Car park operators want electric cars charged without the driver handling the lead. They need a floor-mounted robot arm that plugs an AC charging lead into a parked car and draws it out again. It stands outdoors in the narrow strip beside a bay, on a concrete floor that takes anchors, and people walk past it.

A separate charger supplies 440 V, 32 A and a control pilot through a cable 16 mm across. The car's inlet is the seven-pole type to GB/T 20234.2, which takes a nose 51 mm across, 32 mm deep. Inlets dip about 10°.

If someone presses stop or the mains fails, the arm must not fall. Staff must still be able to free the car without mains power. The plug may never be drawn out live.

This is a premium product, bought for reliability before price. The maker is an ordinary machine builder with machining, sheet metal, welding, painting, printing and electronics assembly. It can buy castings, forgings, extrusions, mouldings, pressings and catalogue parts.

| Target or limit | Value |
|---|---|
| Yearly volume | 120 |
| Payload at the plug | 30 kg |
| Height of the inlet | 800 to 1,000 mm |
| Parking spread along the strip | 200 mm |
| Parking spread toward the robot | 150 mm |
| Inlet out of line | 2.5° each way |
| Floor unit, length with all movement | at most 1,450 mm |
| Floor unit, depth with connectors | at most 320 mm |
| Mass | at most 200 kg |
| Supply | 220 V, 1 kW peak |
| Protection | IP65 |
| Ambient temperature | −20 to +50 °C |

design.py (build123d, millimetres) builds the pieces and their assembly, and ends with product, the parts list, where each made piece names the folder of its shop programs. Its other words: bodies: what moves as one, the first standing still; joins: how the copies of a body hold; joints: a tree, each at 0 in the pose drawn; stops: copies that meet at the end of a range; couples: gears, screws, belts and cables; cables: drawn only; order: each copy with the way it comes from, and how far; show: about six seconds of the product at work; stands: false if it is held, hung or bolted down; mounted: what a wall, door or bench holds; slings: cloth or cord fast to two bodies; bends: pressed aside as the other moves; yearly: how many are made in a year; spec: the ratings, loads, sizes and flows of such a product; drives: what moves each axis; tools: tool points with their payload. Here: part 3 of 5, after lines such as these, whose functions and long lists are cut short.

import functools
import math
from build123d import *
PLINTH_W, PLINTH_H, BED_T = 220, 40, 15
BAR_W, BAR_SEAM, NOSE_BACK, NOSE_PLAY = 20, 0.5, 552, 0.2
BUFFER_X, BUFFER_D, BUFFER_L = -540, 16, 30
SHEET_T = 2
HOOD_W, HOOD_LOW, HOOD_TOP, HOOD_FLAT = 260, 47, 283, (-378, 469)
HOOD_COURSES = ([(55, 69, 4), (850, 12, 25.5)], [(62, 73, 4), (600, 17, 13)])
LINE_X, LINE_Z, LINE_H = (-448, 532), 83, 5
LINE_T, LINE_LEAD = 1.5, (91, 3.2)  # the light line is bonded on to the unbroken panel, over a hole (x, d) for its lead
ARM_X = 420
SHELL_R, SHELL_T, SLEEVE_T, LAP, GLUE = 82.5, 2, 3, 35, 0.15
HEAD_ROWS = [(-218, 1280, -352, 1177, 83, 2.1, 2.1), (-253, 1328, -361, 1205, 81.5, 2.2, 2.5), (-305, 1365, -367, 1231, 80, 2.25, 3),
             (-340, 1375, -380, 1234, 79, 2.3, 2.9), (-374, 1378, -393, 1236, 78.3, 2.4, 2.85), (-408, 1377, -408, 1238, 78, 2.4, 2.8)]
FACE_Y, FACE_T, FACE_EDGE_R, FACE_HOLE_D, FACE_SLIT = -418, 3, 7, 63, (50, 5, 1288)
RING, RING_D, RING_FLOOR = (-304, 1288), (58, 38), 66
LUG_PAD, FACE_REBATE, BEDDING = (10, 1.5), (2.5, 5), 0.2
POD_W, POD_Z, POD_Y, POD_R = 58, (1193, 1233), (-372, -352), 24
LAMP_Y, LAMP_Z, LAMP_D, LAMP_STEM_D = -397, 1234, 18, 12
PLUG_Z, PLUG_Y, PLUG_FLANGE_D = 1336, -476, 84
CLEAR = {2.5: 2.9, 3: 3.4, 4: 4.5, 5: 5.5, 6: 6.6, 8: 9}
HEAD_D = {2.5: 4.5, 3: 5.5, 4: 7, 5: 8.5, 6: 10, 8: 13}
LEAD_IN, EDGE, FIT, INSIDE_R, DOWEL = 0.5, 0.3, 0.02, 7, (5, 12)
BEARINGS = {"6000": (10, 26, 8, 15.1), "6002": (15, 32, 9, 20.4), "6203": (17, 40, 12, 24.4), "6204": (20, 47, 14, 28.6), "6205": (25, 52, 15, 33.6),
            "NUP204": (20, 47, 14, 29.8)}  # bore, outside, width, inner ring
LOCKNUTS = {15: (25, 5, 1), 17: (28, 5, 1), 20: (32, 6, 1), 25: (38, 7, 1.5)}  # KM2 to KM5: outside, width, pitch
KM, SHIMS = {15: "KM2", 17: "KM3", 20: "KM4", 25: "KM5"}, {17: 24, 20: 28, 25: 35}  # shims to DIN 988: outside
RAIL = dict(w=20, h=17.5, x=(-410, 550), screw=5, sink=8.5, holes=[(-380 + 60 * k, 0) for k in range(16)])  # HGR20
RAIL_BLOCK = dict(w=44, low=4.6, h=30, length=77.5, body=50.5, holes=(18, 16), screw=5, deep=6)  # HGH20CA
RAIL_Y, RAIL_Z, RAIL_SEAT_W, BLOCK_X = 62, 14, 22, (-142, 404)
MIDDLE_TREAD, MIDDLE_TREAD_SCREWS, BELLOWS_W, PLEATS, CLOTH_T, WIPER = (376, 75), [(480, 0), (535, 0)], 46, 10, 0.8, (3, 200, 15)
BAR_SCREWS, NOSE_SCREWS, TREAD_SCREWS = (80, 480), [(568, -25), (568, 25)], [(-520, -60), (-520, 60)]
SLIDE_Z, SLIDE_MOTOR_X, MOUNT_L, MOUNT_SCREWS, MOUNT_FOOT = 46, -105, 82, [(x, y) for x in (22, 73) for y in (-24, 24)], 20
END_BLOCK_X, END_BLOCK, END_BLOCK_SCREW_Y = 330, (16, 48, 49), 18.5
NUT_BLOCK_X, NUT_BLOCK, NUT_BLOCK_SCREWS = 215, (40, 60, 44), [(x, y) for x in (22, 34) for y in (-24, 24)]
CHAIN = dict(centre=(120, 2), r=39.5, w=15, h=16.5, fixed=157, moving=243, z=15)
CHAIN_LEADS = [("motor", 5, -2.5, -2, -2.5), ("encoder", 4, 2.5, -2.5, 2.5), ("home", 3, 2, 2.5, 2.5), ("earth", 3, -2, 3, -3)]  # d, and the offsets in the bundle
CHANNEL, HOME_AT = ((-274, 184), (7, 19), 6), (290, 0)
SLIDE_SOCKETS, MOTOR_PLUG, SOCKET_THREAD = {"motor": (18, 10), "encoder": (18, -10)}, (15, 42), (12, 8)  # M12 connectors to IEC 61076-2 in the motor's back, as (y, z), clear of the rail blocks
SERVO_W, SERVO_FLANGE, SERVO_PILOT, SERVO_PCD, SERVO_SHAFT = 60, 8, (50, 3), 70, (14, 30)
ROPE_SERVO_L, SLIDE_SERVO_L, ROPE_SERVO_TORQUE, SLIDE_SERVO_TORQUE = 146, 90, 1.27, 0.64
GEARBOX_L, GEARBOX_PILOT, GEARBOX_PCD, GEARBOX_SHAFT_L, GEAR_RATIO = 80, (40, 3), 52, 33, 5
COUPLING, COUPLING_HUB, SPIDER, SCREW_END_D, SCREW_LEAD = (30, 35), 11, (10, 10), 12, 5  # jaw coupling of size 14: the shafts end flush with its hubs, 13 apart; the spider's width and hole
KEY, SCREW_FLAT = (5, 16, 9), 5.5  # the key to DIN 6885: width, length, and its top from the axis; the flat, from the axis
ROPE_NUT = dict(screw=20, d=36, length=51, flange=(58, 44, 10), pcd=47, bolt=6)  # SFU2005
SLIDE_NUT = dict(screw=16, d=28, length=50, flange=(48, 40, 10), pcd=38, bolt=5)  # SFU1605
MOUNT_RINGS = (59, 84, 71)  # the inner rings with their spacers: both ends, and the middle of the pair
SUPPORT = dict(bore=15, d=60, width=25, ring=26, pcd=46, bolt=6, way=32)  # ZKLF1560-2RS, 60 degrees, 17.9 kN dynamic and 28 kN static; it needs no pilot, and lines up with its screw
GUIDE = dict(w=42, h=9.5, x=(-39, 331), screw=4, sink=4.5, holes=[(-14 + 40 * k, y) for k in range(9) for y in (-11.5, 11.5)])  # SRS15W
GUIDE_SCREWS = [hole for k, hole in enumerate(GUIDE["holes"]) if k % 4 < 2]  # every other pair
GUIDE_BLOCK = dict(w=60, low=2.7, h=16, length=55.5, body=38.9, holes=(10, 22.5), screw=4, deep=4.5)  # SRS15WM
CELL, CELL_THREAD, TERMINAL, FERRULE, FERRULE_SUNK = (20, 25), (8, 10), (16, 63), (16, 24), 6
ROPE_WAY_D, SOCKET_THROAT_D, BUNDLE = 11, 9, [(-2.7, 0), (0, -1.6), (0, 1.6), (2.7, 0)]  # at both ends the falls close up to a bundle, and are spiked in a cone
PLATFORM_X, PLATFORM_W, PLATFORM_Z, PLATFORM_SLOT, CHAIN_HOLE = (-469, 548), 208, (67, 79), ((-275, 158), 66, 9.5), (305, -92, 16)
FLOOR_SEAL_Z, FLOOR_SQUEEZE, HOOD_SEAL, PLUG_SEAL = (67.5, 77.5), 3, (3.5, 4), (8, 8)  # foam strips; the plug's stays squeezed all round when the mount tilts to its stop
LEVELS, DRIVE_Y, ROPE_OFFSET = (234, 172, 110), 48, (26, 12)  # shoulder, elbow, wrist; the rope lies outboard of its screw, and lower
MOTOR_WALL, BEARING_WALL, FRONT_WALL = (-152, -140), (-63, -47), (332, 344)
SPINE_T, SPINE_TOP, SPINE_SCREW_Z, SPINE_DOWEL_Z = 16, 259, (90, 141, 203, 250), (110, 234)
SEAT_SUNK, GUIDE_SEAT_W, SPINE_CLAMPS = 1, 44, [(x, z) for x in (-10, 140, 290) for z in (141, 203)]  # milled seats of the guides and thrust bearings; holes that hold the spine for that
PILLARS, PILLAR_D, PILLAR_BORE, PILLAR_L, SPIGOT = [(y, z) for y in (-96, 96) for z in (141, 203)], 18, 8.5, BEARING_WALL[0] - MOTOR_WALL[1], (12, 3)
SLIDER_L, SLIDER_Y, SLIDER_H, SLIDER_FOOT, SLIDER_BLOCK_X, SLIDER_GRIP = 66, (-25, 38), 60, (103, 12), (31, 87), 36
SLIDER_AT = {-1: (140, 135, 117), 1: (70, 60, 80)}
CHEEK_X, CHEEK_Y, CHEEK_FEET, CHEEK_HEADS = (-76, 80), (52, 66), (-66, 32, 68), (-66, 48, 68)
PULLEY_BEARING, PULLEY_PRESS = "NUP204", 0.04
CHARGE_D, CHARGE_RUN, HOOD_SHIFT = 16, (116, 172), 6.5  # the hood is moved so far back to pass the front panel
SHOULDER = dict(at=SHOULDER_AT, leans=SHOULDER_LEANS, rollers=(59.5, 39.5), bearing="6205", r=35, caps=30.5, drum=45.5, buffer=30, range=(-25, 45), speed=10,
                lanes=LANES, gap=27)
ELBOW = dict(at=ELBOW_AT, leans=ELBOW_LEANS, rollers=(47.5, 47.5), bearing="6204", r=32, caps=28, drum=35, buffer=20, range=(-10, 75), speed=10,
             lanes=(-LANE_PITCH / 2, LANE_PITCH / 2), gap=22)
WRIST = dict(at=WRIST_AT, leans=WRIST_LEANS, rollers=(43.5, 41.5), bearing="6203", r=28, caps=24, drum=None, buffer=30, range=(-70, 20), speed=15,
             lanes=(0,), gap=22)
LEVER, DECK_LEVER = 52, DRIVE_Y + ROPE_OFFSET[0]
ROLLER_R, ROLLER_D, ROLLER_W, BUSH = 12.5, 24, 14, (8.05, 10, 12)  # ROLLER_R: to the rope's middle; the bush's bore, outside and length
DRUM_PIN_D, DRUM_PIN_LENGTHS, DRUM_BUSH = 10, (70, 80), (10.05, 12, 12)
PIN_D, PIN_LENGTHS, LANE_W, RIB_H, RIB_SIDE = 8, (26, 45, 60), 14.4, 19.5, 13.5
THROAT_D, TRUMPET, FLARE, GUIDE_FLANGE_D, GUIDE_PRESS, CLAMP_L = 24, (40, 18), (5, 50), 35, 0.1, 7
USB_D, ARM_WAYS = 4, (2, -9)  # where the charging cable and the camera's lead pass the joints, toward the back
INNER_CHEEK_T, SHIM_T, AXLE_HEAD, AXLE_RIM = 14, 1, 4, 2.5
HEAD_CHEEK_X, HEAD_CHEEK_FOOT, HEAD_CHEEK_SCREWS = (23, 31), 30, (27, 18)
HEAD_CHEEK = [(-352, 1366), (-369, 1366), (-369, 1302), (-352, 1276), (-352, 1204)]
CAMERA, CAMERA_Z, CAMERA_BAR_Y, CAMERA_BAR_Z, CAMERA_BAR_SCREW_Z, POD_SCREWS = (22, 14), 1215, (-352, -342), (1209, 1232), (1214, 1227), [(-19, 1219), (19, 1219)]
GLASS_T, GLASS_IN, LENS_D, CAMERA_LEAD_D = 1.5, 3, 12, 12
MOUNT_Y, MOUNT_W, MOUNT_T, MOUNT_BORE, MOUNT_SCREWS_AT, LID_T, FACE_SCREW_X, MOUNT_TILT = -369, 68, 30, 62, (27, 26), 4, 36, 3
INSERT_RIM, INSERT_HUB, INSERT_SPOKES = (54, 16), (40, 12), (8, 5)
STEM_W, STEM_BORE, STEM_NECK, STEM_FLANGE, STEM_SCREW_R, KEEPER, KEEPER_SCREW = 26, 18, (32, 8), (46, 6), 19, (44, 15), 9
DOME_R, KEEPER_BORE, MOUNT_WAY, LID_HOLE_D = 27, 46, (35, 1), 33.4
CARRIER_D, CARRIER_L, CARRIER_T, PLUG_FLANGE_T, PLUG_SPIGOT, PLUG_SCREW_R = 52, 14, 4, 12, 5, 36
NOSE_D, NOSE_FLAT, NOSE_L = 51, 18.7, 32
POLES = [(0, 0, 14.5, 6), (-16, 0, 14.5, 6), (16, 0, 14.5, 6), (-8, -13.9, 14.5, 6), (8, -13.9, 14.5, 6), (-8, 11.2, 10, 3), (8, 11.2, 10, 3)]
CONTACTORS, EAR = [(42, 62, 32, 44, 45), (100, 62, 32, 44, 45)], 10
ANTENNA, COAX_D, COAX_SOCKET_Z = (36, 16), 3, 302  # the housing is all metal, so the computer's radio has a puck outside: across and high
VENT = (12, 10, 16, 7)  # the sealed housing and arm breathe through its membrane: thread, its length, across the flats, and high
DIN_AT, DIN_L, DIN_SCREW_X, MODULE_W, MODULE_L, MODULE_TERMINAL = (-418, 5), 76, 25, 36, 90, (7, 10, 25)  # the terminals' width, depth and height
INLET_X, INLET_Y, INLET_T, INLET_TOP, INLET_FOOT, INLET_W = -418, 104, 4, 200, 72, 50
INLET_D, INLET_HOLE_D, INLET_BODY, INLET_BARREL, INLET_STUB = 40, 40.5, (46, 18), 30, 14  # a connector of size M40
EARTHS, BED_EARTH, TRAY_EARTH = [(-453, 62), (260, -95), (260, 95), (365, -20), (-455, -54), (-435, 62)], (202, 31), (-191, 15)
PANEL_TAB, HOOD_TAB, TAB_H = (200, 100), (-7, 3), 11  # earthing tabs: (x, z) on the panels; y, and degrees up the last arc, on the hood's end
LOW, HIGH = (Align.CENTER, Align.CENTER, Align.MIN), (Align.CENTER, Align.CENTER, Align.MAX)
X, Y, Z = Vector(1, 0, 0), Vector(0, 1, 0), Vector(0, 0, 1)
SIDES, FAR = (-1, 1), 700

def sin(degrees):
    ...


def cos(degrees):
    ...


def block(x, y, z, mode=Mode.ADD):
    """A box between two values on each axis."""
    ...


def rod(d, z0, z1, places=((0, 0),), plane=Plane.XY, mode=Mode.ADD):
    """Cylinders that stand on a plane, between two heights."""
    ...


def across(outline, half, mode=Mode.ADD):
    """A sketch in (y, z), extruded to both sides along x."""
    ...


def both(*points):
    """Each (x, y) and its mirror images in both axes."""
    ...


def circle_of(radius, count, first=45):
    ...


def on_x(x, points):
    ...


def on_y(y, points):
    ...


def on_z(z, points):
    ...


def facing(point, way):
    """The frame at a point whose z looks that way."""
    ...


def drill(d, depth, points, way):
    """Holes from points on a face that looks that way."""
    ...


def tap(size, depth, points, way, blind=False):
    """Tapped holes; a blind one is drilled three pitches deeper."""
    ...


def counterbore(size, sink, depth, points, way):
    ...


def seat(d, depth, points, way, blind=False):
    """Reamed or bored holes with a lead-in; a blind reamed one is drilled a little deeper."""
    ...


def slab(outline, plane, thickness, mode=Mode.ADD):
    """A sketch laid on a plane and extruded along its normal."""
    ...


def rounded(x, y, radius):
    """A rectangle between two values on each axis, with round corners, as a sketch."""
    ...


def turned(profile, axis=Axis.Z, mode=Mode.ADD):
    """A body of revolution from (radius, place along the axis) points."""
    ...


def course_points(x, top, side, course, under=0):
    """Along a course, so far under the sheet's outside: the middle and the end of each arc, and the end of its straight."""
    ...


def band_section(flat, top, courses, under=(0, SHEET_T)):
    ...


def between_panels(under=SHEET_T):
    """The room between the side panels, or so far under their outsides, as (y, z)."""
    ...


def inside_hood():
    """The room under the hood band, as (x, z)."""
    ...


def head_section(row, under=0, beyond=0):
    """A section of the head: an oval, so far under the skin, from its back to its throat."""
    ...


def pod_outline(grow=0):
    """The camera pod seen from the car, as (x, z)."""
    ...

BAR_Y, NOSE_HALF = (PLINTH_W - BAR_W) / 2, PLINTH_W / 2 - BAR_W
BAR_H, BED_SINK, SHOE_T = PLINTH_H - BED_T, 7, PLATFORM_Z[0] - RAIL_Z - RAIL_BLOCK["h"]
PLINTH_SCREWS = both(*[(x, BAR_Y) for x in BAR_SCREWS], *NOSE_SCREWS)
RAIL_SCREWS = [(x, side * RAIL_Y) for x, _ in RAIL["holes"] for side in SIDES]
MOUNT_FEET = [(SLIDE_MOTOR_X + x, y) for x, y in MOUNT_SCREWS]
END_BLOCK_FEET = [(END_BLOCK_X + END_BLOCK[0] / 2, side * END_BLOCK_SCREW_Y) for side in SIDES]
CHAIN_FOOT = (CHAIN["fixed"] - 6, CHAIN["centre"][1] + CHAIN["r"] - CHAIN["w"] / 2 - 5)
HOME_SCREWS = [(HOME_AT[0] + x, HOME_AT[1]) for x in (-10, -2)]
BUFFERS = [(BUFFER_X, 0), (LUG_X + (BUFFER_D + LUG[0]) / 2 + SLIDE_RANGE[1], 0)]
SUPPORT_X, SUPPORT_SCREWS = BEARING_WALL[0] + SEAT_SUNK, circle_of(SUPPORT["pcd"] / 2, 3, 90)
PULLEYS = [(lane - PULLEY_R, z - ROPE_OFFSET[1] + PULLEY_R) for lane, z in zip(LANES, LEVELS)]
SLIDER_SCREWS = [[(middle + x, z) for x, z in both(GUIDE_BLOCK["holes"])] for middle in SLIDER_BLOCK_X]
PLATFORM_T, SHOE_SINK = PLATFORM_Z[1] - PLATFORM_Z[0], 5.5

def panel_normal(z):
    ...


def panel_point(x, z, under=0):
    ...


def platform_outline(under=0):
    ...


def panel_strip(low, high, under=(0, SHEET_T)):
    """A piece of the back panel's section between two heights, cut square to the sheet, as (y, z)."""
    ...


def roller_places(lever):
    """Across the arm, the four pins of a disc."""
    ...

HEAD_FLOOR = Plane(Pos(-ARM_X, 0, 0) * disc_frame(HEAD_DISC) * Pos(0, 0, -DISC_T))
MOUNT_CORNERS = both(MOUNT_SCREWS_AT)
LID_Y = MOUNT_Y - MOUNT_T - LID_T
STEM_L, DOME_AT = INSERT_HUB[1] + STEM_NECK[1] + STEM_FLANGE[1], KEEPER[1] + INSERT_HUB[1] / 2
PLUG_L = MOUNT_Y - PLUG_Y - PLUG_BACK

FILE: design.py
def make_face_plate():
    rim = HEAD_ROWS[-1]
    deep, lip = rim[0] - FACE_Y, FACE_REBATE[0] + 2 * BEDDING
    edge = [(0, 0)] + [(FACE_EDGE_R * (1 - cos(a)), deep - FACE_EDGE_R * (1 - sin(a))) for a in (0, 18, 36, 54, 72, 90)]
    lofted = lambda rows: Solid.make_loft([head_section(rim, under, beyond) for under, beyond in rows], ruled=True)
    bosses = [(side * FACE_SCREW_X, PLUG_Z) for side in SIDES]
    with BuildPart() as part:
        add(lofted([(lip + LEAD_IN, 1 - FACE_REBATE[1]), (lip, 0), *edge]))  # its lip goes into the head shell's rebate
        add(lofted([(lip + 2.5, -FACE_REBATE[1]), (lip + 2.5, deep - FACE_T)]), mode=Mode.SUBTRACT)
        rod(10, -LID_Y, -FACE_Y - 1, bosses, Plane.XZ)
        drill(FACE_HOLE_D, deep, [(0, FACE_Y, PLUG_Z)], -Y)
        counterbore(3, 4, LID_Y - FACE_Y, on_y(FACE_Y, bosses), -Y)
        block((-FACE_SLIT[0] / 2, FACE_SLIT[0] / 2), (FACE_Y, FACE_Y + 1), (FACE_SLIT[2] - FACE_SLIT[1] / 2, FACE_SLIT[2] + FACE_SLIT[1] / 2), Mode.SUBTRACT)
    return part.part


def make_head_cheek():
    thick = HEAD_CHEEK_X[1] - HEAD_CHEEK_X[0]
    foot = [tuple(HEAD_FLOOR.from_local_coords((0, side * HEAD_CHEEK_FOOT, 0)))[1:] for side in (1, -1)]
    with BuildPart() as part:
        with BuildSketch() as outline:
            Polygon(*HEAD_CHEEK, *foot, align=None)
            fillet(outline.vertices().sort_by_distance((*HEAD_CHEEK[3], 0))[0], INSIDE_R)
            with Locations((-320, 1262)):
                Circle(18, mode=Mode.SUBTRACT)
        across(outline.sketch, thick / 2)
        tap(4, 10, [HEAD_FLOOR.from_local_coords((0, side * HEAD_CHEEK_SCREWS[1], 0)) for side in SIDES], HEAD_FLOOR.z_dir, blind=True)
        tap(4, 9, [(0, MOUNT_Y, PLUG_Z + side * MOUNT_SCREWS_AT[1]) for side in SIDES], -Y, blind=True)
        drill(CLEAR[4], thick, [(thick / 2, sum(CAMERA_BAR_Y) / 2, z) for z in CAMERA_BAR_SCREW_Z], X)
    return part.part


def make_camera_bar():
    with BuildPart() as part:
        block((-HEAD_CHEEK_X[0], HEAD_CHEEK_X[0]), CAMERA_BAR_Y, CAMERA_BAR_Z)
        deep = CAMERA_BAR_Y[1] - CAMERA_BAR_Y[0]
        tap(3, deep, on_y(CAMERA_BAR_Y[0], POD_SCREWS), -Y)
        drill(CAMERA_LEAD_D, deep, [(0, CAMERA_BAR_Y[0], CAMERA_Z + 2)], -Y)
        for side in SIDES:
            tap(4, 9, [(side * HEAD_CHEEK_X[0], sum(CAMERA_BAR_Y) / 2, z) for z in CAMERA_BAR_SCREW_Z], X * side, blind=True)
    return part.part


def glass_outline(play=0):
    return pod_outline(play - GLASS_IN)


def camera_outline(play=0):
    half = CAMERA[0] / 2 + play
    return rounded((-half, half), (CAMERA_Z - half, CAMERA_Z + half), 3.5 + play)


def make_camera_pod():
    deep = POD_Y[1] - POD_Y[0]
    with BuildPart() as part:
        slab(pod_outline(), Plane.XZ.offset(-POD_Y[1]), deep)
        slab(glass_outline(0.3), Plane.XZ.offset(-POD_Y[0]), -GLASS_T, Mode.SUBTRACT)
        slab(camera_outline(0.05), Plane.XZ.offset(-POD_Y[1]), CAMERA[1], Mode.SUBTRACT)
        drill(LENS_D + 1, deep, [(0, POD_Y[0], CAMERA_Z)], -Y)
        counterbore(3, GLASS_T + 4.5, deep, on_y(POD_Y[0], POD_SCREWS), -Y)
    return part.part


def make_mount_housing():
    half, bore, way, land = MOUNT_W / 2, KEEPER_BORE / 2, MOUNT_WAY[0] / 2, MOUNT_WAY[1]
    with BuildPart() as part:
        slab(rounded((-half, half), (-half, half), 10), Plane.XY, MOUNT_T)
        seat(MOUNT_BORE, INSERT_RIM[1], [(0, 0, MOUNT_T)], Z)
        turned([(0, 0), (way, 0), (way, land), (bore, land + bore - way), (bore, MOUNT_T), (0, MOUNT_T)], mode=Mode.SUBTRACT)
        drill(CLEAR[4], MOUNT_T, on_z(MOUNT_T, MOUNT_CORNERS), Z)
    return part.part


def make_mount_lid():
    half = MOUNT_W / 2
    with BuildPart() as part:
        with BuildSketch() as outline:
            Polygon(*sorted(both((half, half), (FACE_SCREW_X + 6, 8)), key=lambda p: math.atan2(p[1], p[0])), align=None)
            fillet([v for v in outline.vertices() if abs(v.Y) > half - 1], 12)
        extrude(amount=LID_T)
        drill(LID_HOLE_D, LID_T, [(0, 0, LID_T)], Z)
        drill(CLEAR[4], LID_T, on_z(LID_T, MOUNT_CORNERS), Z)
        tap(3, LID_T, on_z(LID_T, both((FACE_SCREW_X, 0))), Z)
    return part.part


def stem_square():
    return rounded((-STEM_W / 2, STEM_W / 2), (-STEM_W / 2, STEM_W / 2), 6)


def make_elastic_insert():
    """A rim that is bonded into the housing, spokes, and a hub on the square stem."""
    count, width = INSERT_SPOKES
    with BuildPart() as part:
        rod(MOUNT_BORE - GLUE, -INSERT_RIM[1] / 2, INSERT_RIM[1] / 2)
        rod(INSERT_RIM[0], -INSERT_RIM[1] / 2, INSERT_RIM[1] / 2, mode=Mode.SUBTRACT)
        with BuildSketch():
            Circle(INSERT_HUB[0] / 2)
            with PolarLocations((INSERT_HUB[0] + INSERT_RIM[0]) / 4, count):
                Rectangle((INSERT_RIM[0] - INSERT_HUB[0]) / 2 + 3, width)
            add(stem_square(), mode=Mode.SUBTRACT)
        extrude(amount=INSERT_HUB[1] / 2, both=True)
    return part.part


def make_plug_stem():
    with BuildPart() as part:
        slab(stem_square(), Plane.XY, INSERT_HUB[1])
        rod(STEM_NECK[0], INSERT_HUB[1], STEM_L - STEM_FLANGE[1])
        rod(STEM_FLANGE[0], STEM_L - STEM_FLANGE[1], STEM_L)
        drill(STEM_BORE, STEM_L, [(0, 0, 0)], -Z)
        tap(3, 7, on_z(0, both((KEEPER_SCREW, KEEPER_SCREW))), -Z, blind=True)
        tap(4, STEM_FLANGE[1], on_z(STEM_L, circle_of(STEM_SCREW_R, 4)), Z)
    return part.part


def make_stem_keeper():
    """Its dome is centred on the rubber insert."""
    with BuildPart() as part:
        rod(KEEPER[0], 0, KEEPER[1])
        with Locations((0, 0, DOME_AT)):
            Sphere(DOME_R, mode=Mode.INTERSECT)
        drill(STEM_BORE + 0.5, KEEPER[1], [(0, 0, KEEPER[1])], Z)
        drill(CLEAR[3], KEEPER[1], on_z(KEEPER[1], both((KEEPER_SCREW, KEEPER_SCREW))), Z)
    return part.part


def make_plug_carrier():
    r, inner, flange, under = CARRIER_D / 2, STEM_FLANGE[0] / 2, PLUG_FLANGE_D / 2, CARRIER_L - CARRIER_T
    with BuildPart() as part:
        turned([(STEM_BORE / 2, 0), (r - LEAD_IN, 0), (r, LEAD_IN), (r, under), (flange, under), (flange, CARRIER_L), (inner + LEAD_IN, CARRIER_L),
                (inner, CARRIER_L - LEAD_IN), (inner, CARRIER_T), (STEM_BORE / 2, CARRIER_T)])
        drill(CLEAR[4], CARRIER_T, on_z(CARRIER_T, circle_of(STEM_SCREW_R, 4)), Z)
        tap(4, CARRIER_T, on_z(CARRIER_L, circle_of(PLUG_SCREW_R, 4)), Z)
    return part.part


# ---------------------------------------------------------------- bought parts
def screw(size, length):
    """ISO 4762."""
    with BuildPart() as part:
        rod(size, -length, 0)
        rod(HEAD_D[size], 0, size)
        with BuildSketch(Plane.XY.offset(size)):
            RegularPolygon(0.4 * size, 6, major_radius=False)
        extrude(amount=-0.55 * size, mode=Mode.SUBTRACT)
    return part.part


def button_screw():
    """ISO 7380, M5 x 10."""
    with BuildPart() as part:
        turned([(0, -10), (2.5, -10), (2.5, 0), (4.75, 0), (4.75, 0.4), (4.3, 1.1), (1.9, 2.75), (0, 2.75)])
    return part.part


def ring(outside, bore, z0, z1, plane=Plane.XY):
    with BuildPart() as part:
        rod(outside, z0, z1, plane=plane)
        if bore:
            rod(bore, z0, z1, plane=plane, mode=Mode.SUBTRACT)
    return part.part


def pin(d, length):
    with BuildPart() as part:
        turned([(0, 0), (0.4 * d, 0), (d / 2, 0.1 * d), (d / 2, length - 0.1 * d), (0.4 * d, length), (0, length)])
    return part.part


def bearing(number, which):
    bore, outside, width, inner = BEARINGS[number]
    return ring(*{"inner": (inner, bore), "outer": (outside, inner + 0.1)}[which], 0, width)


def shim(d):
    return ring(SHIMS[d], d + 0.1, 0, SHIM_T)


def locknut(d):
    outside, width, _ = LOCKNUTS[d]
    with BuildPart() as part:
        add(ring(outside, d, 0, width))
        with PolarLocations(outside / 2, 4):
            Box(4, 4, width, align=LOW, mode=Mode.SUBTRACT)
    return part.part


def rail_section(rail, play=0):
    w, h = rail["w"] / 2 + play, rail["h"]
    half = [(w, -play), (w, 0.4 * h - play), (w - 0.15 * h, 0.55 * h - play), (w - 0.15 * h, 0.65 * h + play), (w, 0.8 * h), (w, h + play)]
    return Sketch([Face(Wire.make_polygon(half + [(-y, z) for y, z in half[::-1]]))])


def profile_rail(rail):
    with BuildPart() as part:
        slab(rail_section(rail), Plane.YZ.offset(rail["x"][0]), rail["x"][1] - rail["x"][0])
        counterbore(rail["screw"], rail["sink"], rail["h"], on_z(rail["h"], rail["holes"]), Z)
    return part.part


def ball_block(rail, size):
    with BuildPart() as part:
        block((-size["body"] / 2, size["body"] / 2), (-size["w"] / 2, size["w"] / 2), (size["low"], size["h"]))
        block((-size["length"] / 2, size["length"] / 2), (0.5 - size["w"] / 2, size["w"] / 2 - 0.5), (size["low"], size["h"] - 0.7))  # end caps and wipers
        across(rail_section(rail, 0.04), size["length"], Mode.SUBTRACT)
        tap(size["screw"], size["deep"], on_z(size["h"], both(size["holes"])), Z)
    return part.part


def servo_case(length, back_sockets=()):
    half = SERVO_W / 2
    with BuildPart() as part:
        with BuildSketch(Plane.YZ) as body:
            Rectangle(SERVO_W, SERVO_W)
            chamfer(body.vertices(), 18)
        extrude(amount=-length)
        slab(rounded((-half, half), (-half, half), 3), Plane.YZ, -SERVO_FLANGE)
        rod(SERVO_PILOT[0], 0, SERVO_PILOT[1], plane=Plane.YZ)
        if back_sockets:
            rod(SOCKET_THREAD[0], -length - SOCKET_THREAD[1] - 1, -length, back_sockets, Plane.YZ)
        else:
            for x in (15, 42):  # the sockets of the encoder, and of power and brake
                block((x - length - 9, x - length + 9), (half, half + 9), (-9, 9))
        drill(CLEAR[5], SERVO_FLANGE, on_x(0, circle_of(SERVO_PCD / 2, 4)), X)
        for d, start, end in SERVO_ROTOR:
            rod(d + 0.1, start - 0.05, end + 0.05, plane=Plane.YZ, mode=Mode.SUBTRACT)
    return part.part


def motor_plug():
    """A coupling nut, and a moulded grip on the lead."""
    r, length = MOTOR_PLUG[0] / 2, MOTOR_PLUG[1]
    with BuildPart() as part:
        turned([(0, 0), (r, 0), (r, 12), (r - 1, 12), (r - 1, length - 10), (r - 3.5, length), (0, length)])
        drill(*SOCKET_THREAD, [(0, 0, 0)], -Z)
    return part.part


def gearbox_case():
    half = SERVO_W / 2
    with BuildPart() as part:
        rod(SERVO_W, -GEARBOX_L, 0, plane=Plane.YZ)
        slab(rounded((-half, half), (-half, half), 3), Plane.YZ.offset(-GEARBOX_L), 25)
        rod(GEARBOX_PILOT[0], 0, GEARBOX_PILOT[1], plane=Plane.YZ)
        turned([(0, -GEARBOX_L), (SERVO_PILOT[0] / 2, -GEARBOX_L), (SERVO_PILOT[0] / 2, 4 - GEARBOX_L), (14.05, 4 - GEARBOX_L), (14.05, -40), (20.05, -40), (20.05, -20),
                (SERVO_SHAFT[0] / 2 + 0.05, -20), (SERVO_SHAFT[0] / 2 + 0.05, GEARBOX_PILOT[1]), (0, GEARBOX_PILOT[1])], Axis.X, Mode.SUBTRACT)
        tap(5, 11, on_x(0, circle_of(GEARBOX_PCD / 2, 4)), X)
        tap(5, 14, on_x(-GEARBOX_L, circle_of(SERVO_PCD / 2, 4)), -X)
    return part.part


def gearbox_input():
    """The sun wheel's shaft, with the collar that clamps the motor's."""
    with BuildPart() as part:
        rod(28, 6 - GEARBOX_L, -40.5, plane=Plane.YZ)
        rod(SERVO_SHAFT[0], -GEARBOX_L, SERVO_SHAFT[1] + 1 - GEARBOX_L, plane=Plane.YZ, mode=Mode.SUBTRACT)
    return part.part


def gearbox_output():
    with BuildPart() as part:
        rod(40, -39.95, -20.05, plane=Plane.YZ)
        rod(SERVO_SHAFT[0], -21, GEARBOX_SHAFT_L, plane=Plane.YZ)
        block((GEARBOX_SHAFT_L - 1 - KEY[1], GEARBOX_SHAFT_L - 1), (-KEY[0] / 2, KEY[0] / 2), (0, KEY[2]))
    return part.part


def coupling():
    r, length, hub = COUPLING[0] / 2, COUPLING[1], COUPLING_HUB
    near, far = ((length + side * SPIDER[0]) / 2 for side in SIDES)
    with BuildPart() as part:
        turned([(SERVO_SHAFT[0] / 2, 0), (r, 0), (r, hub), (r - 1, hub), (r - 1, length - hub), (r, length - hub), (r, length),
                (SCREW_END_D / 2, length), (SCREW_END_D / 2, far), (SPIDER[1] / 2, far), (SPIDER[1] / 2, near), (SERVO_SHAFT[0] / 2, near)], Axis.X)
        block((0, hub), (-KEY[0] / 2, KEY[0] / 2), (0, KEY[2] + 0.3), Mode.SUBTRACT)
        block((length - hub, length), (-SCREW_END_D / 2, SCREW_END_D / 2), (SCREW_FLAT, SCREW_END_D / 2 + 1))
    return part.part


def stepped_shaft(steps):
    """From (diameter, start, end) along x."""
    with BuildPart() as part:
        for d, start, end in steps:
            rod(d, start, end, plane=Plane.YZ)
    return part.part


def ball_screw(steps):
    """With a flat for the coupling."""
    with BuildPart() as part:
        add(stepped_shaft(steps))
        block((steps[0][1], steps[0][1] + COUPLING_HUB + 0.5), (-SCREW_END_D, SCREW_END_D), (SCREW_FLAT, SCREW_END_D), Mode.SUBTRACT)
    return part.part


SERVO_ROTOR = [(SERVO_SHAFT[0], -60, SERVO_SHAFT[1]), (28, -52, -14)]
SUPPORT_BACK = SUPPORT_X - SUPPORT["width"]
COUPLING_X, SHAFT_GAP = MOTOR_WALL[0] + GEARBOX_SHAFT_L - COUPLING_HUB, COUPLING[1] - 2 * COUPLING_HUB
ROPE_SCREW = [(SCREW_END_D, COUPLING_X + COUPLING_HUB + SHAFT_GAP, SUPPORT_BACK - 7), (SUPPORT["bore"], SUPPORT_BACK - 7, SUPPORT_X),
              (ROPE_NUT["screw"], SUPPORT_X, FRONT_WALL[0]), (BEARINGS["6002"][0], FRONT_WALL[0], FRONT_WALL[1] - 2)]
SLIDE_SCREW = [(SCREW_END_D, SLIDE_MOTOR_X + SERVO_SHAFT[1] + SHAFT_GAP, SLIDE_MOTOR_X + MOUNT_L + 2), (SLIDE_NUT["screw"], SLIDE_MOTOR_X + MOUNT_L + 2, END_BLOCK_X),
               (BEARINGS["6000"][0], END_BLOCK_X, END_BLOCK_X + 10)]


def ball_nut(nut):
    """Its flange lies at x < 0, with flats toward y."""
    across_flange, flats, thick = nut["flange"]
    with BuildPart() as part:
        rod(across_flange, -thick, 0, plane=Plane.YZ)
        block((-thick, 0), (-flats / 2, flats / 2), (-FAR, FAR), Mode.INTERSECT)
        rod(nut["d"] - FIT, 0, nut["length"] - thick, plane=Plane.YZ)
        drill(nut["screw"] + 0.1, nut["length"], [(-thick, 0, 0)], -X)
        drill(CLEAR[nut["bolt"]], thick, on_x(0, circle_of(nut["pcd"] / 2, 4) + circle_of(nut["pcd"] / 2, 2, 90)), X)
    return part.part


def support_housing():
    """The thrust bearing's outer ring."""
    width = SUPPORT["width"]
    with BuildPart() as part:
        add(ring(SUPPORT["d"], SUPPORT["ring"] + 0.1, -width, 0, Plane.YZ))
        rod(SUPPORT["ring"] + 4.1, -width / 2 - 9, 9 - width / 2, plane=Plane.YZ, mode=Mode.SUBTRACT)
        drill(CLEAR[SUPPORT["bolt"]], width, on_x(0, SUPPORT_SCREWS), X)
    return part.part


def support_rings(bore, d, start, end, middle):
    """The inner rings of an angular-contact pair, with their spacers."""
    with BuildPart() as part:
        add(ring(d, bore, start, end, Plane.YZ))
        add(ring(d + 4, bore, middle - 8.95, middle + 8.95, Plane.YZ))
    return part.part


def motor_mount():
    half, low = SERVO_W / 2, BED_T - SLIDE_Z
    with BuildPart() as part:
        block((0, MOUNT_L), (-half, half), (low, half))
        drill(SERVO_PILOT[0], 4, [(0, 0, 0)], -X)
        drill(COUPLING[0] + 4, MOUNT_RINGS[0] + 1, [(0, 0, 0)], -X)
        block((12, MOUNT_RINGS[0] - 2), (-14, 14), (0, half), Mode.SUBTRACT)
        drill(22.1, MOUNT_L, [(0, 0, 0)], -X)
        rod(26.1, MOUNT_RINGS[2] - 9, MOUNT_RINGS[2] + 9, plane=Plane.YZ, mode=Mode.SUBTRACT)
        tap(5, 14, on_x(0, circle_of(SERVO_PCD / 2, 4)), -X)
        counterbore(5, half - low - MOUNT_FOOT, half - low, on_z(half, MOUNT_SCREWS), Z)
    return part.part


def load_cell():
    with BuildPart() as part:
        rod(CELL[0], 0, CELL[1])
        rod(CELL_THREAD[0], -CELL_THREAD[1], 0)
        tap(CELL_THREAD[0], CELL_THREAD[1] + 2, [(0, 0, CELL[1])], Z)
    return part.part


def rope_terminal():
    """A stud, two locknuts, and a barrel that is set 10 either way along the stud."""
    with BuildPart() as part:
        rod(CELL_THREAD[0], -CELL_THREAD[1], 20)
        with BuildSketch(Plane.XY, Plane.XY.offset(16)):
            RegularPolygon(6.5, 6, major_radius=False)
        extrude(amount=4)
        rod(TERMINAL[0], 20, TERMINAL[1])
        drill(SOCKET_THROAT_D, FERRULE[1], [(0, 0, TERMINAL[1])], Z)
    return part.part


def rope_ferrule():
    """The strands of all four falls are spread round a spike in its cone, behind a flared mouth."""
    with BuildPart() as part:
        turned([(ROPE_WAY_D / 2, 0), (FERRULE[0] / 2, 0), (FERRULE[0] / 2, FERRULE[1]), (FERRULE[0] / 2 - 1.5, FERRULE[1]), (SOCKET_THROAT_D / 2, 2)])
    return part.part


def buffer_post(length):
    with BuildPart() as part:
        rod(BUFFER_D, 0, length)
        fillet(part.edges().sort_by(Axis.Z)[-1], 2)
        rod(6, -10, 0)
    return part.part


def way_bellows():
    """Pleated cloth over a rail, between two end frames, from the block's end to the plinth's nose; it shuts to a seventh of its open length."""
    start, low = BLOCK_X[1] + RAIL_BLOCK["length"] / 2, BED_T + 1
    pleats = [(start + (NOSE_BACK - start) * k / (2 * PLEATS), PLINTH_H - 5 * (k % 2)) for k in range(2 * PLEATS, -1, -1)]
    with BuildPart() as part:
        with BuildSketch(Plane.XZ):
            Polygon((start, low), (NOSE_BACK, low), *pleats, align=None)
        extrude(amount=BELLOWS_W / 2, both=True)
        with BuildSketch(Plane.XZ):
            Polygon((start, 0), (NOSE_BACK, 0), *[(x, z - CLOTH_T) for x, z in pleats], align=None)
            with Locations(((start + NOSE_BACK) / 2, 0)):
                Rectangle(NOSE_BACK - start - 2 * CLOTH_T, FAR, mode=Mode.INTERSECT)
        extrude(amount=BELLOWS_W / 2 - CLOTH_T, both=True, mode=Mode.SUBTRACT)
        block((start, RAIL["x"][1] + 0.5), (-RAIL["w"] / 2 - 0.5, RAIL["w"] / 2 + 0.5), (0, RAIL_Z + RAIL["h"] + 0.5), Mode.SUBTRACT)
    return part.part


def wiper_lip():
    thick, width, height = WIPER
    end = course_points(HOOD_FLAT[1], HOOD_TOP, 1, HOOD_COURSES[1])[-1][-1][0]
    with BuildPart() as part:
        block((end, end + thick), (-width / 2, width / 2), (PLINTH_H + 1, PLINTH_H + 1 + height))
    return part.part


def cable_chain():
    """Lies on its side on the bed; a foot at the fixed end, and a tab for the nut block at the other."""
    (x, y), r, w, h = CHAIN["centre"], CHAIN["r"], CHAIN["w"], CHAIN["h"]

    def run(width, past):
        with BuildSketch() as outline:
            with Locations((x + FAR / 2, y)):
                SlotCenterToCenter(FAR, 2 * r + width)
                SlotCenterToCenter(FAR, 2 * r - width, mode=Mode.SUBTRACT)
            for end, side in ((CHAIN["fixed"], 1), (CHAIN["moving"] + 8, -1)):
                with Locations((end + past + FAR, y + side * FAR / 2)):
                    Rectangle(2 * FAR, FAR, mode=Mode.SUBTRACT)
        return outline.sketch

    inner = -NUT_BLOCK[1] / 2
    with BuildPart() as part:
        slab(run(w, 0), Plane.XY, h)
        block((CHAIN["fixed"] - 12, CHAIN["fixed"]), (CHAIN_FOOT[1] - 5, y + r), (0, 2))
        block((CHAIN["moving"] - 6, CHAIN["moving"] + 6), (inner - 2, inner), (h, SLIDE_Z + 2 - BED_T))
        slab(run(w - 3, 1), Plane.XY.offset(2), h - 3.5, Mode.SUBTRACT)
        for k in range(8):  # the gaps between the links' crossbars
            for side, end in ((1, CHAIN["fixed"]), (-1, CHAIN["moving"] - 8)):
                if x + 20 * k + 10 < end:
                    block((x + 20 * k, x + 20 * k + 10), (y + side * r - 5, y + side * r + 5), (h - 2, h), Mode.SUBTRACT)
        drill(CLEAR[4], 2, [(*CHAIN_FOOT, 2)], Z)
        drill(CLEAR[4], 2, [(CHAIN["moving"], inner, SLIDE_Z - 4 - BED_T)], Y)
    return part.part


def home_switch():
    with BuildPart() as part:
        block((-15, 15), (-6, 6), (0, 6.5))
        counterbore(4, 4, 6.5, [(x - HOME_AT[0], 0, 6.5) for x, _ in HOME_SCREWS], Z)
    return part.part


def electrical_unit(unit, fins=0):
    """A case on two ears, with a step for the terminals at each end, and fins on top."""
    _, _, length, width, height = unit
    with BuildPart() as part:
        block((-length / 2, length / 2), (-width / 2, width / 2), (0, height - 10))
        block((8 - length / 2, length / 2 - 8), (-width / 2, width / 2), (0, height))
        block((-length / 2 - EAR, length / 2 + EAR), (-8, 8), (0, 2))
        for k in range(fins):
            y = (k + 1) * width / (fins + 1) - width / 2
            block((-length / 2, length / 2), (y - 2, y + 2), (height - 6, height), Mode.SUBTRACT)
        drill(CLEAR[4], 2, on_z(2, both(((length + EAR) / 2, 0))), Z)
    return part.part


def din_section(play=0):
    """EN 60715, 35 x 7.5."""
    half = [(12.5 - play, 1 + play), (12.5 - play, 7.5 + play), (17.5 + play, 7.5 + play), (17.5 + play, 6.5 - play), (13.5 + play, 6.5 - play), (13.5 + play, 0)]
    return Sketch([Face(Wire.make_polygon(half + [(-x, z) for x, z in half[::-1]]))])


def din_rail():
    with BuildPart() as part:
        slab(din_section(), Plane.XZ.offset(-DIN_L / 2), DIN_L)
        drill(CLEAR[4], 1, on_z(1, both((0, DIN_SCREW_X))), Z)
    return part.part


def din_module(lever):
    half = MODULE_W / 2 - 0.1
    with BuildPart() as part:
        block((-MODULE_L / 2, MODULE_L / 2), (-half, half), (3, 51))
        block((-22.5, 22.5), (-half, half), (51, 72))
        if lever:
            block((-3, 5), (-half + 3, half - 3), (72, 79))
        block((-17.5, 17.5), (-half, half), (0, 7.5), Mode.SUBTRACT)
        for side in SIDES:  # its hooks under the rail's flanges, and its terminals
            block((side * 16.7, side * 17.5), (-half, half), (5, 6.5))
            drill(*MODULE_TERMINAL[:2], [(side * MODULE_L / 2, pole * MODULE_W / 4, MODULE_TERMINAL[2]) for pole in SIDES], X * side)
    return part.part


def cable_gland():
    with BuildPart() as part:
        with BuildSketch():
            RegularPolygon(9.5, 6, major_radius=False)
        extrude(amount=3.5)
        turned([(0, -8), (8, -8), (8, 0), (7.6, 0), (7.6, 5.5), (10.6, 5.5), (10.6, 19), (10, 20), (7.6, 25), (0, 25)])
        drill(9.2, 33, [(0, 0, 25)], Z)
    return part.part


def grommet(hole, bore, sheet):
    """The sheet's face is z = 0."""
    with BuildPart() as part:
        turned([(bore / 2, 1.5), (hole / 2 + 2, 1.5), (hole / 2 + 2, 0), (hole / 2, 0), (hole / 2, -sheet), (hole / 2 + 1, -sheet), (hole / 2, -sheet - 1.5), (bore / 2, -sheet - 1.5)])
    return part.part


def sealing_insert():
    """Closes the platform's hole round each of the slide's leads."""
    with BuildPart() as part:
        rod(CHAIN_HOLE[2], -PLATFORM_T, 0)
        rod(CHAIN_HOLE[2] + 3, 0, 1)
        for _, d, x, y, _ in CHAIN_LEADS:
            rod(d, -PLATFORM_T, 1, [(x, y)], mode=Mode.SUBTRACT)
    return part.part


def cable_bush(hole, bore, length):
    with BuildPart() as part:
        turned([(bore / 2, 1), (hole / 2 + 1.5, 1), (hole / 2 + 1.5, 0), (hole / 2, 0), (hole / 2, -length), (bore / 2, -length)])
    return part.part


def cable_clamp():
    """Split rubber, pushed into the throat of the guide above each joint: it carries both cables, which slide in the guide below."""
    with BuildPart() as part:
        rod(THROAT_D, -CLAMP_L, 0)
        for d, y in zip((CHARGE_D, USB_D), ARM_WAYS):
            rod(d, -CLAMP_L, 0, [(0, -y)], mode=Mode.SUBTRACT)
    return part.part


def hex_nut(d, flats, height):
    with BuildPart() as part:
        with BuildSketch():
            RegularPolygon(flats / 2, 6, major_radius=False)
            Circle(d / 2, mode=Mode.SUBTRACT)
        extrude(amount=height)
    return part.part


def charge_inlet():
    """An angled connector on a threaded stub: the charger's plug screws on to the barrel, and the arm's cable leaves toward x."""
    (width, deep), run = INLET_BODY, CHARGE_RUN[0] - INLET_Y
    with BuildPart() as part:
        slab(rounded((-width / 2, width / 2), (-width / 2, width / 2), 6), Plane.XZ, -deep)
        rod(INLET_D, -deep - INLET_BARREL, INLET_STUB, plane=Plane.XZ)
        rod(CHARGE_D + 3, 0, width, [(run, 0)], Plane.YZ)
        drill(INLET_D - 5, INLET_BARREL - 3, [(0, deep + INLET_BARREL, 0)], Y)
        drill(CHARGE_D + 0.4, width - 15, [(width, run, 0)], X)
    return part.part


def stop_button():
    with BuildPart() as part:
        turned([(0, -42), (10, -42), (10, -12), (11, -12), (11, 0), (14.5, 0), (14.5, 7), (9, 7), (9, 15), (20, 15), (20, 22), (14, 27), (0, 28)])
    return part.part


def release_button():
    with BuildPart() as part:
        turned([(0, -42), (10, -42), (10, -12), (11, -12), (11, 0), (14.5, 0), (14.5, 7), (8, 7), (8, 12), (0, 12)])
    return part.part


def remote_socket():
    with BuildPart() as part:
        turned([(0, -14), (8, -14), (8, 0), (10, 0), (10, 3), (7.5, 3), (7.5, 12), (6, 12), (6, 3), (0, 3)])
    return part.part


def antenna():
    """A plastic dome on a gasket and a threaded stud."""
    r, high = ANTENNA[0] / 2, ANTENNA[1]
    with BuildPart() as part:
        turned([(0, -14), (8, -14), (8, 0), (r, 0), (r, high), (0, high)])
        fillet(part.edges().filter_by(GeomType.CIRCLE).sort_by(Axis.Z)[-1], high / 2)
    return part.part


def vent():
    """A hexagon cap on a gasket and a hollow stud; the membrane lies under the cap."""
    d, length, flats, high = VENT
    with BuildPart() as part:
        with BuildSketch():
            RegularPolygon(flats / 2, 6, major_radius=False)
        extrude(amount=high)
        rod(d, -length, 0)
        drill(d - 5, length, [(0, 0, -length)], -Z)
    return part.part


def earth_tab():
    with BuildPart() as part:
        rod(10, 0.03, 1.5)
        block((-3.15, 3.15), (-0.4, 0.4), (1, TAB_H))
    return part.part


def floor_seal():
    """A foam strip round the platform's edge."""
    with BuildPart() as part:
        extrude(Plane.XZ * inside_hood(), HOOD_W, both=True)
        block((-FAR, FAR), (-FAR, FAR), FLOOR_SEAL_Z, Mode.INTERSECT)
        across(between_panels(), FAR, Mode.INTERSECT)
        slab(platform_outline(FLOOR_SQUEEZE), Plane.XY, PLATFORM_Z[1], Mode.SUBTRACT)
    return part.part

def hood_seal(side):
    """A foam strip under an edge of the hood. It is stuck on standing proud, and the side panel squeezes it from 5 to 3.5."""
    with BuildPart() as part:
        extrude(Plane.XZ * band_section(HOOD_FLAT, HOOD_TOP, HOOD_COURSES, (SHEET_T, SHEET_T + HOOD_SEAL[1])), -side * HOOD_W)
        across(between_panels(), FAR, Mode.INTERSECT)
        across(between_panels(SHEET_T + HOOD_SEAL[0]), FAR, Mode.SUBTRACT)
        block((-FAR, FAR), (-FAR, FAR), (0, FLOOR_SEAL_Z[1]), Mode.SUBTRACT)
    return part.part


def light_line():
    with BuildPart() as part:
        across(panel_strip(LINE_Z - LINE_H / 2, LINE_Z + LINE_H / 2, (-LINE_T, 0)), (LINE_X[1] - LINE_X[0]) / 2)
    return part.part


def ring_lamp():
    return ring(RING_D[0] - 2, RING_D[1] + 2, 0, 2)


def face_lamp():
    with BuildPart() as part:
        turned([(0, -8), (LAMP_STEM_D / 2, -8), (LAMP_STEM_D / 2, 0), (LAMP_D / 2, 0), (LAMP_D / 2, 9), (0, 9)])
        fillet(part.edges().filter_by(GeomType.CIRCLE).sort_by(Axis.Z)[-1], 7)
    return part.part


def camera():
    with BuildPart() as part:
        slab(camera_outline(), Plane.XZ.offset(-POD_Y[1]), CAMERA[1])
        rod(LENS_D, -POD_Y[1], -POD_Y[0] - GLASS_T - 0.5, [(0, CAMERA_Z)], Plane.XZ)
    return part.part


def camera_glass():
    with BuildPart() as part:
        slab(glass_outline(), Plane.XZ.offset(-POD_Y[0]), -GLASS_T)
    return part.part


def plug():
    """Flange, lug and nose; z looks at the car and y is up. It has no hook: the arm keeps it in, and draws it out only after the pilot relays have opened and the charger reports off."""
    flange, root = PLUG_FLANGE_D / 2, PLUG_L - NOSE_L
    with BuildPart() as part:
        turned([(0, -PLUG_SPIGOT), (STEM_FLANGE[0] / 2 - FIT, -PLUG_SPIGOT), (STEM_FLANGE[0] / 2 - FIT, 0), (flange, 0), (flange, PLUG_FLANGE_T - 2), (flange - 2, PLUG_FLANGE_T), (31, PLUG_FLANGE_T),
                (29, root), (NOSE_D / 2, root), (NOSE_D / 2, PLUG_L - 0.8), (NOSE_D / 2 - 0.8, PLUG_L), (0, PLUG_L)])
        block((-FAR, FAR), (NOSE_FLAT, FAR), (root, PLUG_L), Mode.SUBTRACT)
        block((-11, 11), (27, flange + 1), (2, root + 3))
        block((-7, 7), (33, 38), (root - 3, root + 3), Mode.SUBTRACT)
        counterbore(4, PLUG_FLANGE_T - 6, PLUG_FLANGE_T, on_z(PLUG_FLANGE_T, circle_of(PLUG_SCREW_R, 4)), Z)
        for x, y, d, _ in POLES:
            drill(d, NOSE_L, [(x, y, PLUG_L)], Z)
    return part.part


def plug_contact(d, length):
    """A pin, which stands free in its well."""
    with BuildPart() as part:
        rod(d, 0, length)
        fillet(part.edges().sort_by(Axis.Z)[-1], d / 3)
    return part.part


# ---------------------------------------------------------------- where each copy stands, in the order of assembly
PLACES, BODIES, JOINS, HERE = {}, {"base": []}, [], Location()
COLUMNS, AT_ARM = {-1: "front", 1: "back"}, Pos(ARM_X, 0, 0)
MOUNT = Plane((ARM_X, MOUNT_Y, PLUG_Z), x_dir=X, z_dir=-Y).location
ARM_JOINTS = {"shoulder": SHOULDER, "elbow": ELBOW, "wrist": WRIST}
LINKS = ("carriage", "lower link", "upper link", "head")
ROPES = [dict(name=f"{COLUMNS[side]} {joint}", joint=joint, side=side, level=level,
              axis=Pos(0, side * DRIVE_Y, LEVELS[level]) * Rot(90 - 90 * side, 0, 0)) for side in SIDES for level, joint in enumerate(ARM_JOINTS)]


def put(name, body, *places):
    """Notes copies of a piece on a body, and gives their names."""
    known = PLACES.setdefault(name, [])
    copies = [f"{name}-{len(known) + k + 1}" for k in range(len(places))]
    known += places
    BODIES.setdefault(body, []).extend(copies)
    return copies


def join(kind, copies, others):
    """Joins copies pair by pair, or all of them to one."""
    JOINS.extend([copy, other, kind] for copy, other in zip(copies, others * len(copies)))
    return copies


def point_in(frame, *point):
    return [round(value, 3) for value in (frame * Pos(*point)).position]


def way_in(frame, way):
    return [round(value, 6) for value in (frame * Pos(way)).position - frame.position]


def fit(copies, *moves, frame=HERE):
    """A step of the order, with the moves that would take the copies off again."""
    if len(moves) == 1:
        return {"put": copies, "from": way_in(frame, moves[0].normalized()), "travel": round(moves[0].length, 1)}
    return {"put": copies, "path": [way_in(frame, move) for move in moves]} if moves else {"put": copies}


def group(name, steps, *moves, frame=HERE):
    return [{"group": name, "steps": steps}, fit([f"@{name}"], *moves, frame=frame)]


def screwed(size, length, body, points, way, frame=HERE):
    return fit(put(f"Screw M{size}x{length}", body, *[frame * facing(point, way) for point in points]), way * (length + 2), frame=frame)


def bearing_rings(number, outer, inner, place):
    """The two rings, each on its body."""
    return put(f"Bearing {number} outer ring", outer, place), put(f"Bearing {number} inner ring", inner, place)


def earth_studs(body, z, places, frame=HERE):
    return [fit(put("Earth tag", body, *[frame * Pos(x, y, z) for x, y in places]), Z * 20, frame=frame), screwed(5, 12, body, on_z(z + 1, places), Z, frame)]


def panel_tab_frame(side):
    point, normal = panel_point(*PANEL_TAB, SHEET_T), panel_normal(PANEL_TAB[1])
    return facing((point.X, side * point.Y, point.Z), Vector(0, -side * normal.Y, -normal.Z))


def hood_tab_frame():
    (x, z), (y, angle), r = course_points(HOOD_FLAT[1], HOOD_TOP, 1, HOOD_COURSES[1], SHEET_T)[-1][1], HOOD_TAB, HOOD_COURSES[1][-1][0] - SHEET_T
    return facing((x - r + r * cos(angle), y, z + r * sin(angle)), Vector(-cos(angle), 0, -sin(angle)))


def stud_welded(frame, sheet):
    return fit(join("weld", put("Earth tab", "carriage", frame), sheet), Z * 15, frame=frame)


def floor_unit():
    bed, half_turn = put("Bed", "base", HERE), Rot(0, 0, 180)
    axis, nut_at = Pos(SLIDE_MOTOR_X, 0, SLIDE_Z), Pos(NUT_BLOCK_X, 0, SLIDE_Z)
    blocks = put("Rail block", "carriage", *[Pos(x, side * RAIL_Y, RAIL_Z) for x in BLOCK_X for side in SIDES])
    shoes = [Pos(x, side * RAIL_Y, PLATFORM_Z[0] - SHOE_T / 2) * Rot(90 - 90 * side, 90 - 90 * end, 0) for x, end in zip(BLOCK_X, SIDES) for side in SIDES]
    noses = put("Anchor nose", "base", Pos(0, 0, BED_T)) + put("Plinth nose", "base", Pos(0, 0, BED_T) * half_turn)
    spindle = put("Slide screw", "slide screw", Pos(0, 0, SLIDE_Z))
    rotor = put("Slide rotor", "slide screw", axis)
    clutch = join("clamp", join("clamp", put("Coupling", "slide screw", axis * Pos(SERVO_SHAFT[1] - COUPLING_HUB, 0, 0)), rotor), spindle)
    outer, inner = bearing_rings("6000", "base", "slide screw", facing((END_BLOCK_X, 0, SLIDE_Z), X))
    join("press", inner, spindle)
    drive = [
        fit(spindle + put("Slide nut", "carriage", nut_at * Rot(90, 0, 0))),
        fit(outer + inner, X * 20),  # pressed on while the screw's other end can stand on the anvil
        fit(put("Nut block", "carriage", nut_at), X * 140),
        screwed(SLIDE_NUT["bolt"], 20, "carriage", on_x(-SLIDE_NUT["flange"][2], circle_of(SLIDE_NUT["pcd"] / 2, 4)), -X, nut_at),
        fit(put("Motor mount", "base", axis) + put("Motor mount rings", "slide screw", axis), -X * 50),
        fit(clutch, -X * 60),
        fit(put("Slide motor", "base", axis) + rotor, -X * 40),
        screwed(5, 20, "base", on_x(-SERVO_FLANGE, circle_of(SERVO_PCD / 2, 4)), -X, axis),
        fit(put("Motor plug", "base", *[axis * facing(point, -X) for point in on_x(-SLIDE_SERVO_L - 1, SLIDE_SOCKETS.values())]), -X * 20),
        fit(put("End block", "base", Pos(END_BLOCK_X, 0, BED_T)), X * 20)]
    return [
        fit(bed),
        fit(put("Rail", "base", *[Pos(0, side * RAIL_Y, RAIL_Z) for side in SIDES]), Z * 30),
        screwed(5, 20, "base", on_z(RAIL_Z + RAIL["h"] - RAIL["sink"], RAIL_SCREWS), Z),
        fit(blocks[:2], -X * 320),
        fit(blocks[2:], X * 200),
        fit(put("Plinth bar", "base", *[Pos(0, side * BAR_Y, BED_T) * turn for side in SIDES for turn in (HERE, half_turn)]), Z * 40),
        fit(noses, Z * 40),
        fit(put("Tread plate", "base", Pos(0, 0, BED_T)), Z * 40),
        screwed(6, 16, "base", on_z(BED_SINK, PLINTH_SCREWS + TREAD_SCREWS), -Z),
        fit(put("Buffer", "base", *[Pos(x, y, BED_T) for x, y in BUFFERS]), Z * 40),
        fit(join("glue", join("glue", put("Way bellows", "base", *[Pos(0, side * RAIL_Y, 0) for side in SIDES]), noses[:1]), blocks[2:]), Z * 40),
        fit(put("Middle tread", "base", Pos(0, 0, BED_T)), Z * 40),
        screwed(6, 30, "base", on_z(PLINTH_H - BED_SINK, MIDDLE_TREAD_SCREWS), Z),
        *earth_studs("base", BED_T, [BED_EARTH]),
        fit(put("Home switch", "base", Pos(*HOME_AT, BED_T)), Z * 30),
        screwed(4, 10, "base", on_z(BED_T + 2.5, HOME_SCREWS), Z),
        fit(put("Cable chain", "base", Pos(0, 0, BED_T)), Z * 60),
        screwed(4, 10, "base", on_z(BED_T + 2, [CHAIN_FOOT]), Z),
        *group("slide drive", drive, Z * 60),
        screwed(5, 30, "base", on_z(BED_T + MOUNT_FOOT, MOUNT_FEET), Z),
        screwed(5, 50, "base", on_z(BED_T + END_BLOCK[2] - 9, END_BLOCK_FEET), Z),
        screwed(4, 10, "carriage", [(CHAIN["moving"], -NUT_BLOCK[1] / 2 - 2, SLIDE_Z - 4)], -Y),
        fit(put("Shoe", "carriage", *shoes), Z * 40)]


def rope_line(rope):
    """Where a rope's slider ends, on the rope's line, looking along it."""
    return facing((SLIDER_AT[rope["side"]][rope["level"]] + SLIDER_L, rope["side"] * DECK_LEVER, LEVELS[rope["level"]] - ROPE_OFFSET[1]), X)


def drive_frame():
    """The spine with its six guides and ball screws, and four struts, between two bulkheads."""
    spine = put("Spine", "carriage", HERE)
    steps, supports, ends = [fit(spine)], [], []
    for rope in ROPES:
        slider, spindle, axis = f"{rope['name']} slider", f"{rope['name']} screw", rope["axis"]
        seated, at = axis * Pos(0, SPINE_T / 2 - SEAT_SUNK - DRIVE_Y, 0) * Rot(-90, 0, 0), axis * Pos(SLIDER_AT[rope["side"]][rope["level"]], 0, 0)
        rope["screw"], rope["nut"] = put("Rope screw", spindle, axis), put("Rope nut", slider, at)
        rope["terminal"] = put("Rope terminal", slider, rope_line(rope) * Pos(0, 0, CELL[1]))
        steps += [
            fit(put("Guide", "carriage", seated), Z * 20, frame=seated),
            screwed(GUIDE["screw"], 10, "carriage", on_z(GUIDE["h"] - GUIDE["sink"], GUIDE_SCREWS), Z, seated),
            *[fit(put("Guide block", slider, seated * Pos(at.position.X + x, 0, 0)), X * 290) for x in SLIDER_BLOCK_X],
            *group(f"{rope['name']} spindle", [
                fit(put("Slider", slider, at)),
                fit(rope["screw"] + rope["nut"], -X * 300),
                screwed(ROPE_NUT["bolt"], 20, slider, on_x(-ROPE_NUT["flange"][2], circle_of(ROPE_NUT["pcd"] / 2, 4)), -X, at),
                fit(put("Load cell", slider, rope_line(rope)), X * 20),
                fit(rope["terminal"], X * 20)], Y * 30, frame=axis),
            *[screwed(GUIDE_BLOCK["screw"], grip + GUIDE_BLOCK["screw"], slider, on_y(SLIDER_Y[0] + grip, points), Y, at) for grip, points in zip((SLIDER_GRIP, SLIDER_FOOT[1]), SLIDER_SCREWS)]]
        held = axis * Pos(SUPPORT_X, 0, 0)
        supports += [
            fit(put("Screw support", "carriage", held) + put("Screw support rings", spindle, held), -X * 70),
            fit(put("Locknut KM2", spindle, axis * facing((SUPPORT_BACK, 0, 0), -X)), -X * 40),
            screwed(SUPPORT["bolt"], 35, "carriage", on_x(-SUPPORT["width"], SUPPORT_SCREWS), -X, held)]
        outer, inner = bearing_rings("6002", "carriage", spindle, axis * facing((FRONT_WALL[0], 0, 0), X))
        ends.append(fit(outer + join("press", inner, rope["screw"]), X * 20))
    for name, wall, side in (("Bearing wall", BEARING_WALL, -1), ("Front wall", FRONT_WALL, 1)):
        face, back = wall[::side]
        dowels = put("Dowel", "carriage", *[facing((face - side * DOWEL[1] / 2, 0, z), X * side) for z in SPINE_DOWEL_Z])
        steps += [fit(join("press", dowels, spine), X * side * 20), *(ends if side > 0 else []),
                  fit(put(name, "carriage", HERE), X * side * 70),
                  screwed(6, 25, "carriage", [(back, 0, z) for z in SPINE_SCREW_Z], X * side)]
    struts = [fit(put("Strut", "carriage", *[facing((BEARING_WALL[1], y, z), X) for y, z in PILLARS if y * side > 0]), Y * side * 40) for side in SIDES]
    return [*steps, *supports, *struts, screwed(8, 25, "carriage", on_x(FRONT_WALL[1], PILLARS), X)]


def stub_axle(name, joint, number, frame, bodies, housing, open_side, loose=False):
    """A bearing and a shim are put on their axle, and that into a cheek whose outer face is the frame's z = 0. A loose housing is pressed on the bearing first."""
    (bore, _, width, _), (body, other) = BEARINGS[number], bodies
    outer, inner = bearing_rings(number, other, body, frame * Pos(0, 0, SHIM_T))
    bearing = join("press", outer, housing) + inner
    steps = [*([fit(housing), fit(bearing, -Z * 30, frame=frame)] if loose else [fit(bearing)]),
             fit(put(f"{joint.title()} axle", body, frame * Pos(0, 0, SHIM_T + width)), Z * 45, frame=frame),
             fit(put(f"Shim {bore}", body, frame), -Z * 30, frame=frame)]
    return [*group(f"{name} axle", steps, Z * 50, frame=frame),
            fit(put(f"Locknut {KM[bore]}", body, frame * facing((0, 0, -INNER_CHEEK_T), -Z)), -Z * (LOCKNUTS[bore][1] + 2), X * open_side * 60, frame=frame)]


def pulley_frame(rope):
    x, z = PULLEYS[rope["level"]]
    return facing((ARM_X + x, rope["side"] * CHEEK_Y[1], z), Y * rope["side"])


def pulley(rope):
    frame, wheel = pulley_frame(rope), f"{rope['name']} pulley"
    return stub_axle(wheel, "elbow", PULLEY_BEARING, frame, ("carriage", wheel), put("Pulley", wheel, frame * Pos(0, 0, SHIM_T)), 1, loose=True)


def bushed(name, body, places, move, frame):
    """Rollers or drums, each with its bush pressed in first."""
    wheels = put(name, body, *places)
    bush, size = ("Roller bush", BUSH) if name == "Roller" else ("Drum bush", DRUM_BUSH)
    bushes = join("press", put(bush, body, *[place * Pos(0, 0, -size[2] / 2) for place in places]), wheels)
    return group(f"bushed {wheels[0].lower()}", [fit(wheels), fit(bushes, -X * 20)], move, frame=frame)


def rollers_on(plate, body, frame, lanes, lever):
    """Paired rollers, and the pins that are pressed through the ribs."""
    span = lanes[-1] - lanes[0] + 2 * RIB_SIDE
    length = max(size for size in PIN_LENGTHS if size <= span)
    rollers = [step for lane in lanes for step in bushed("Roller", body, [frame * facing((lane, y, ROLLER_R), X) for y in roller_places(lever)], Z * 30, frame)]
    pins = put(f"Roller pin {length}", body, *[frame * facing(((lanes[0] + lanes[-1] - length) / 2, y, ROLLER_R), X) for y in roller_places(lever)])
    return [*rollers, fit(join("press", pins, plate), X * (span + 5))]
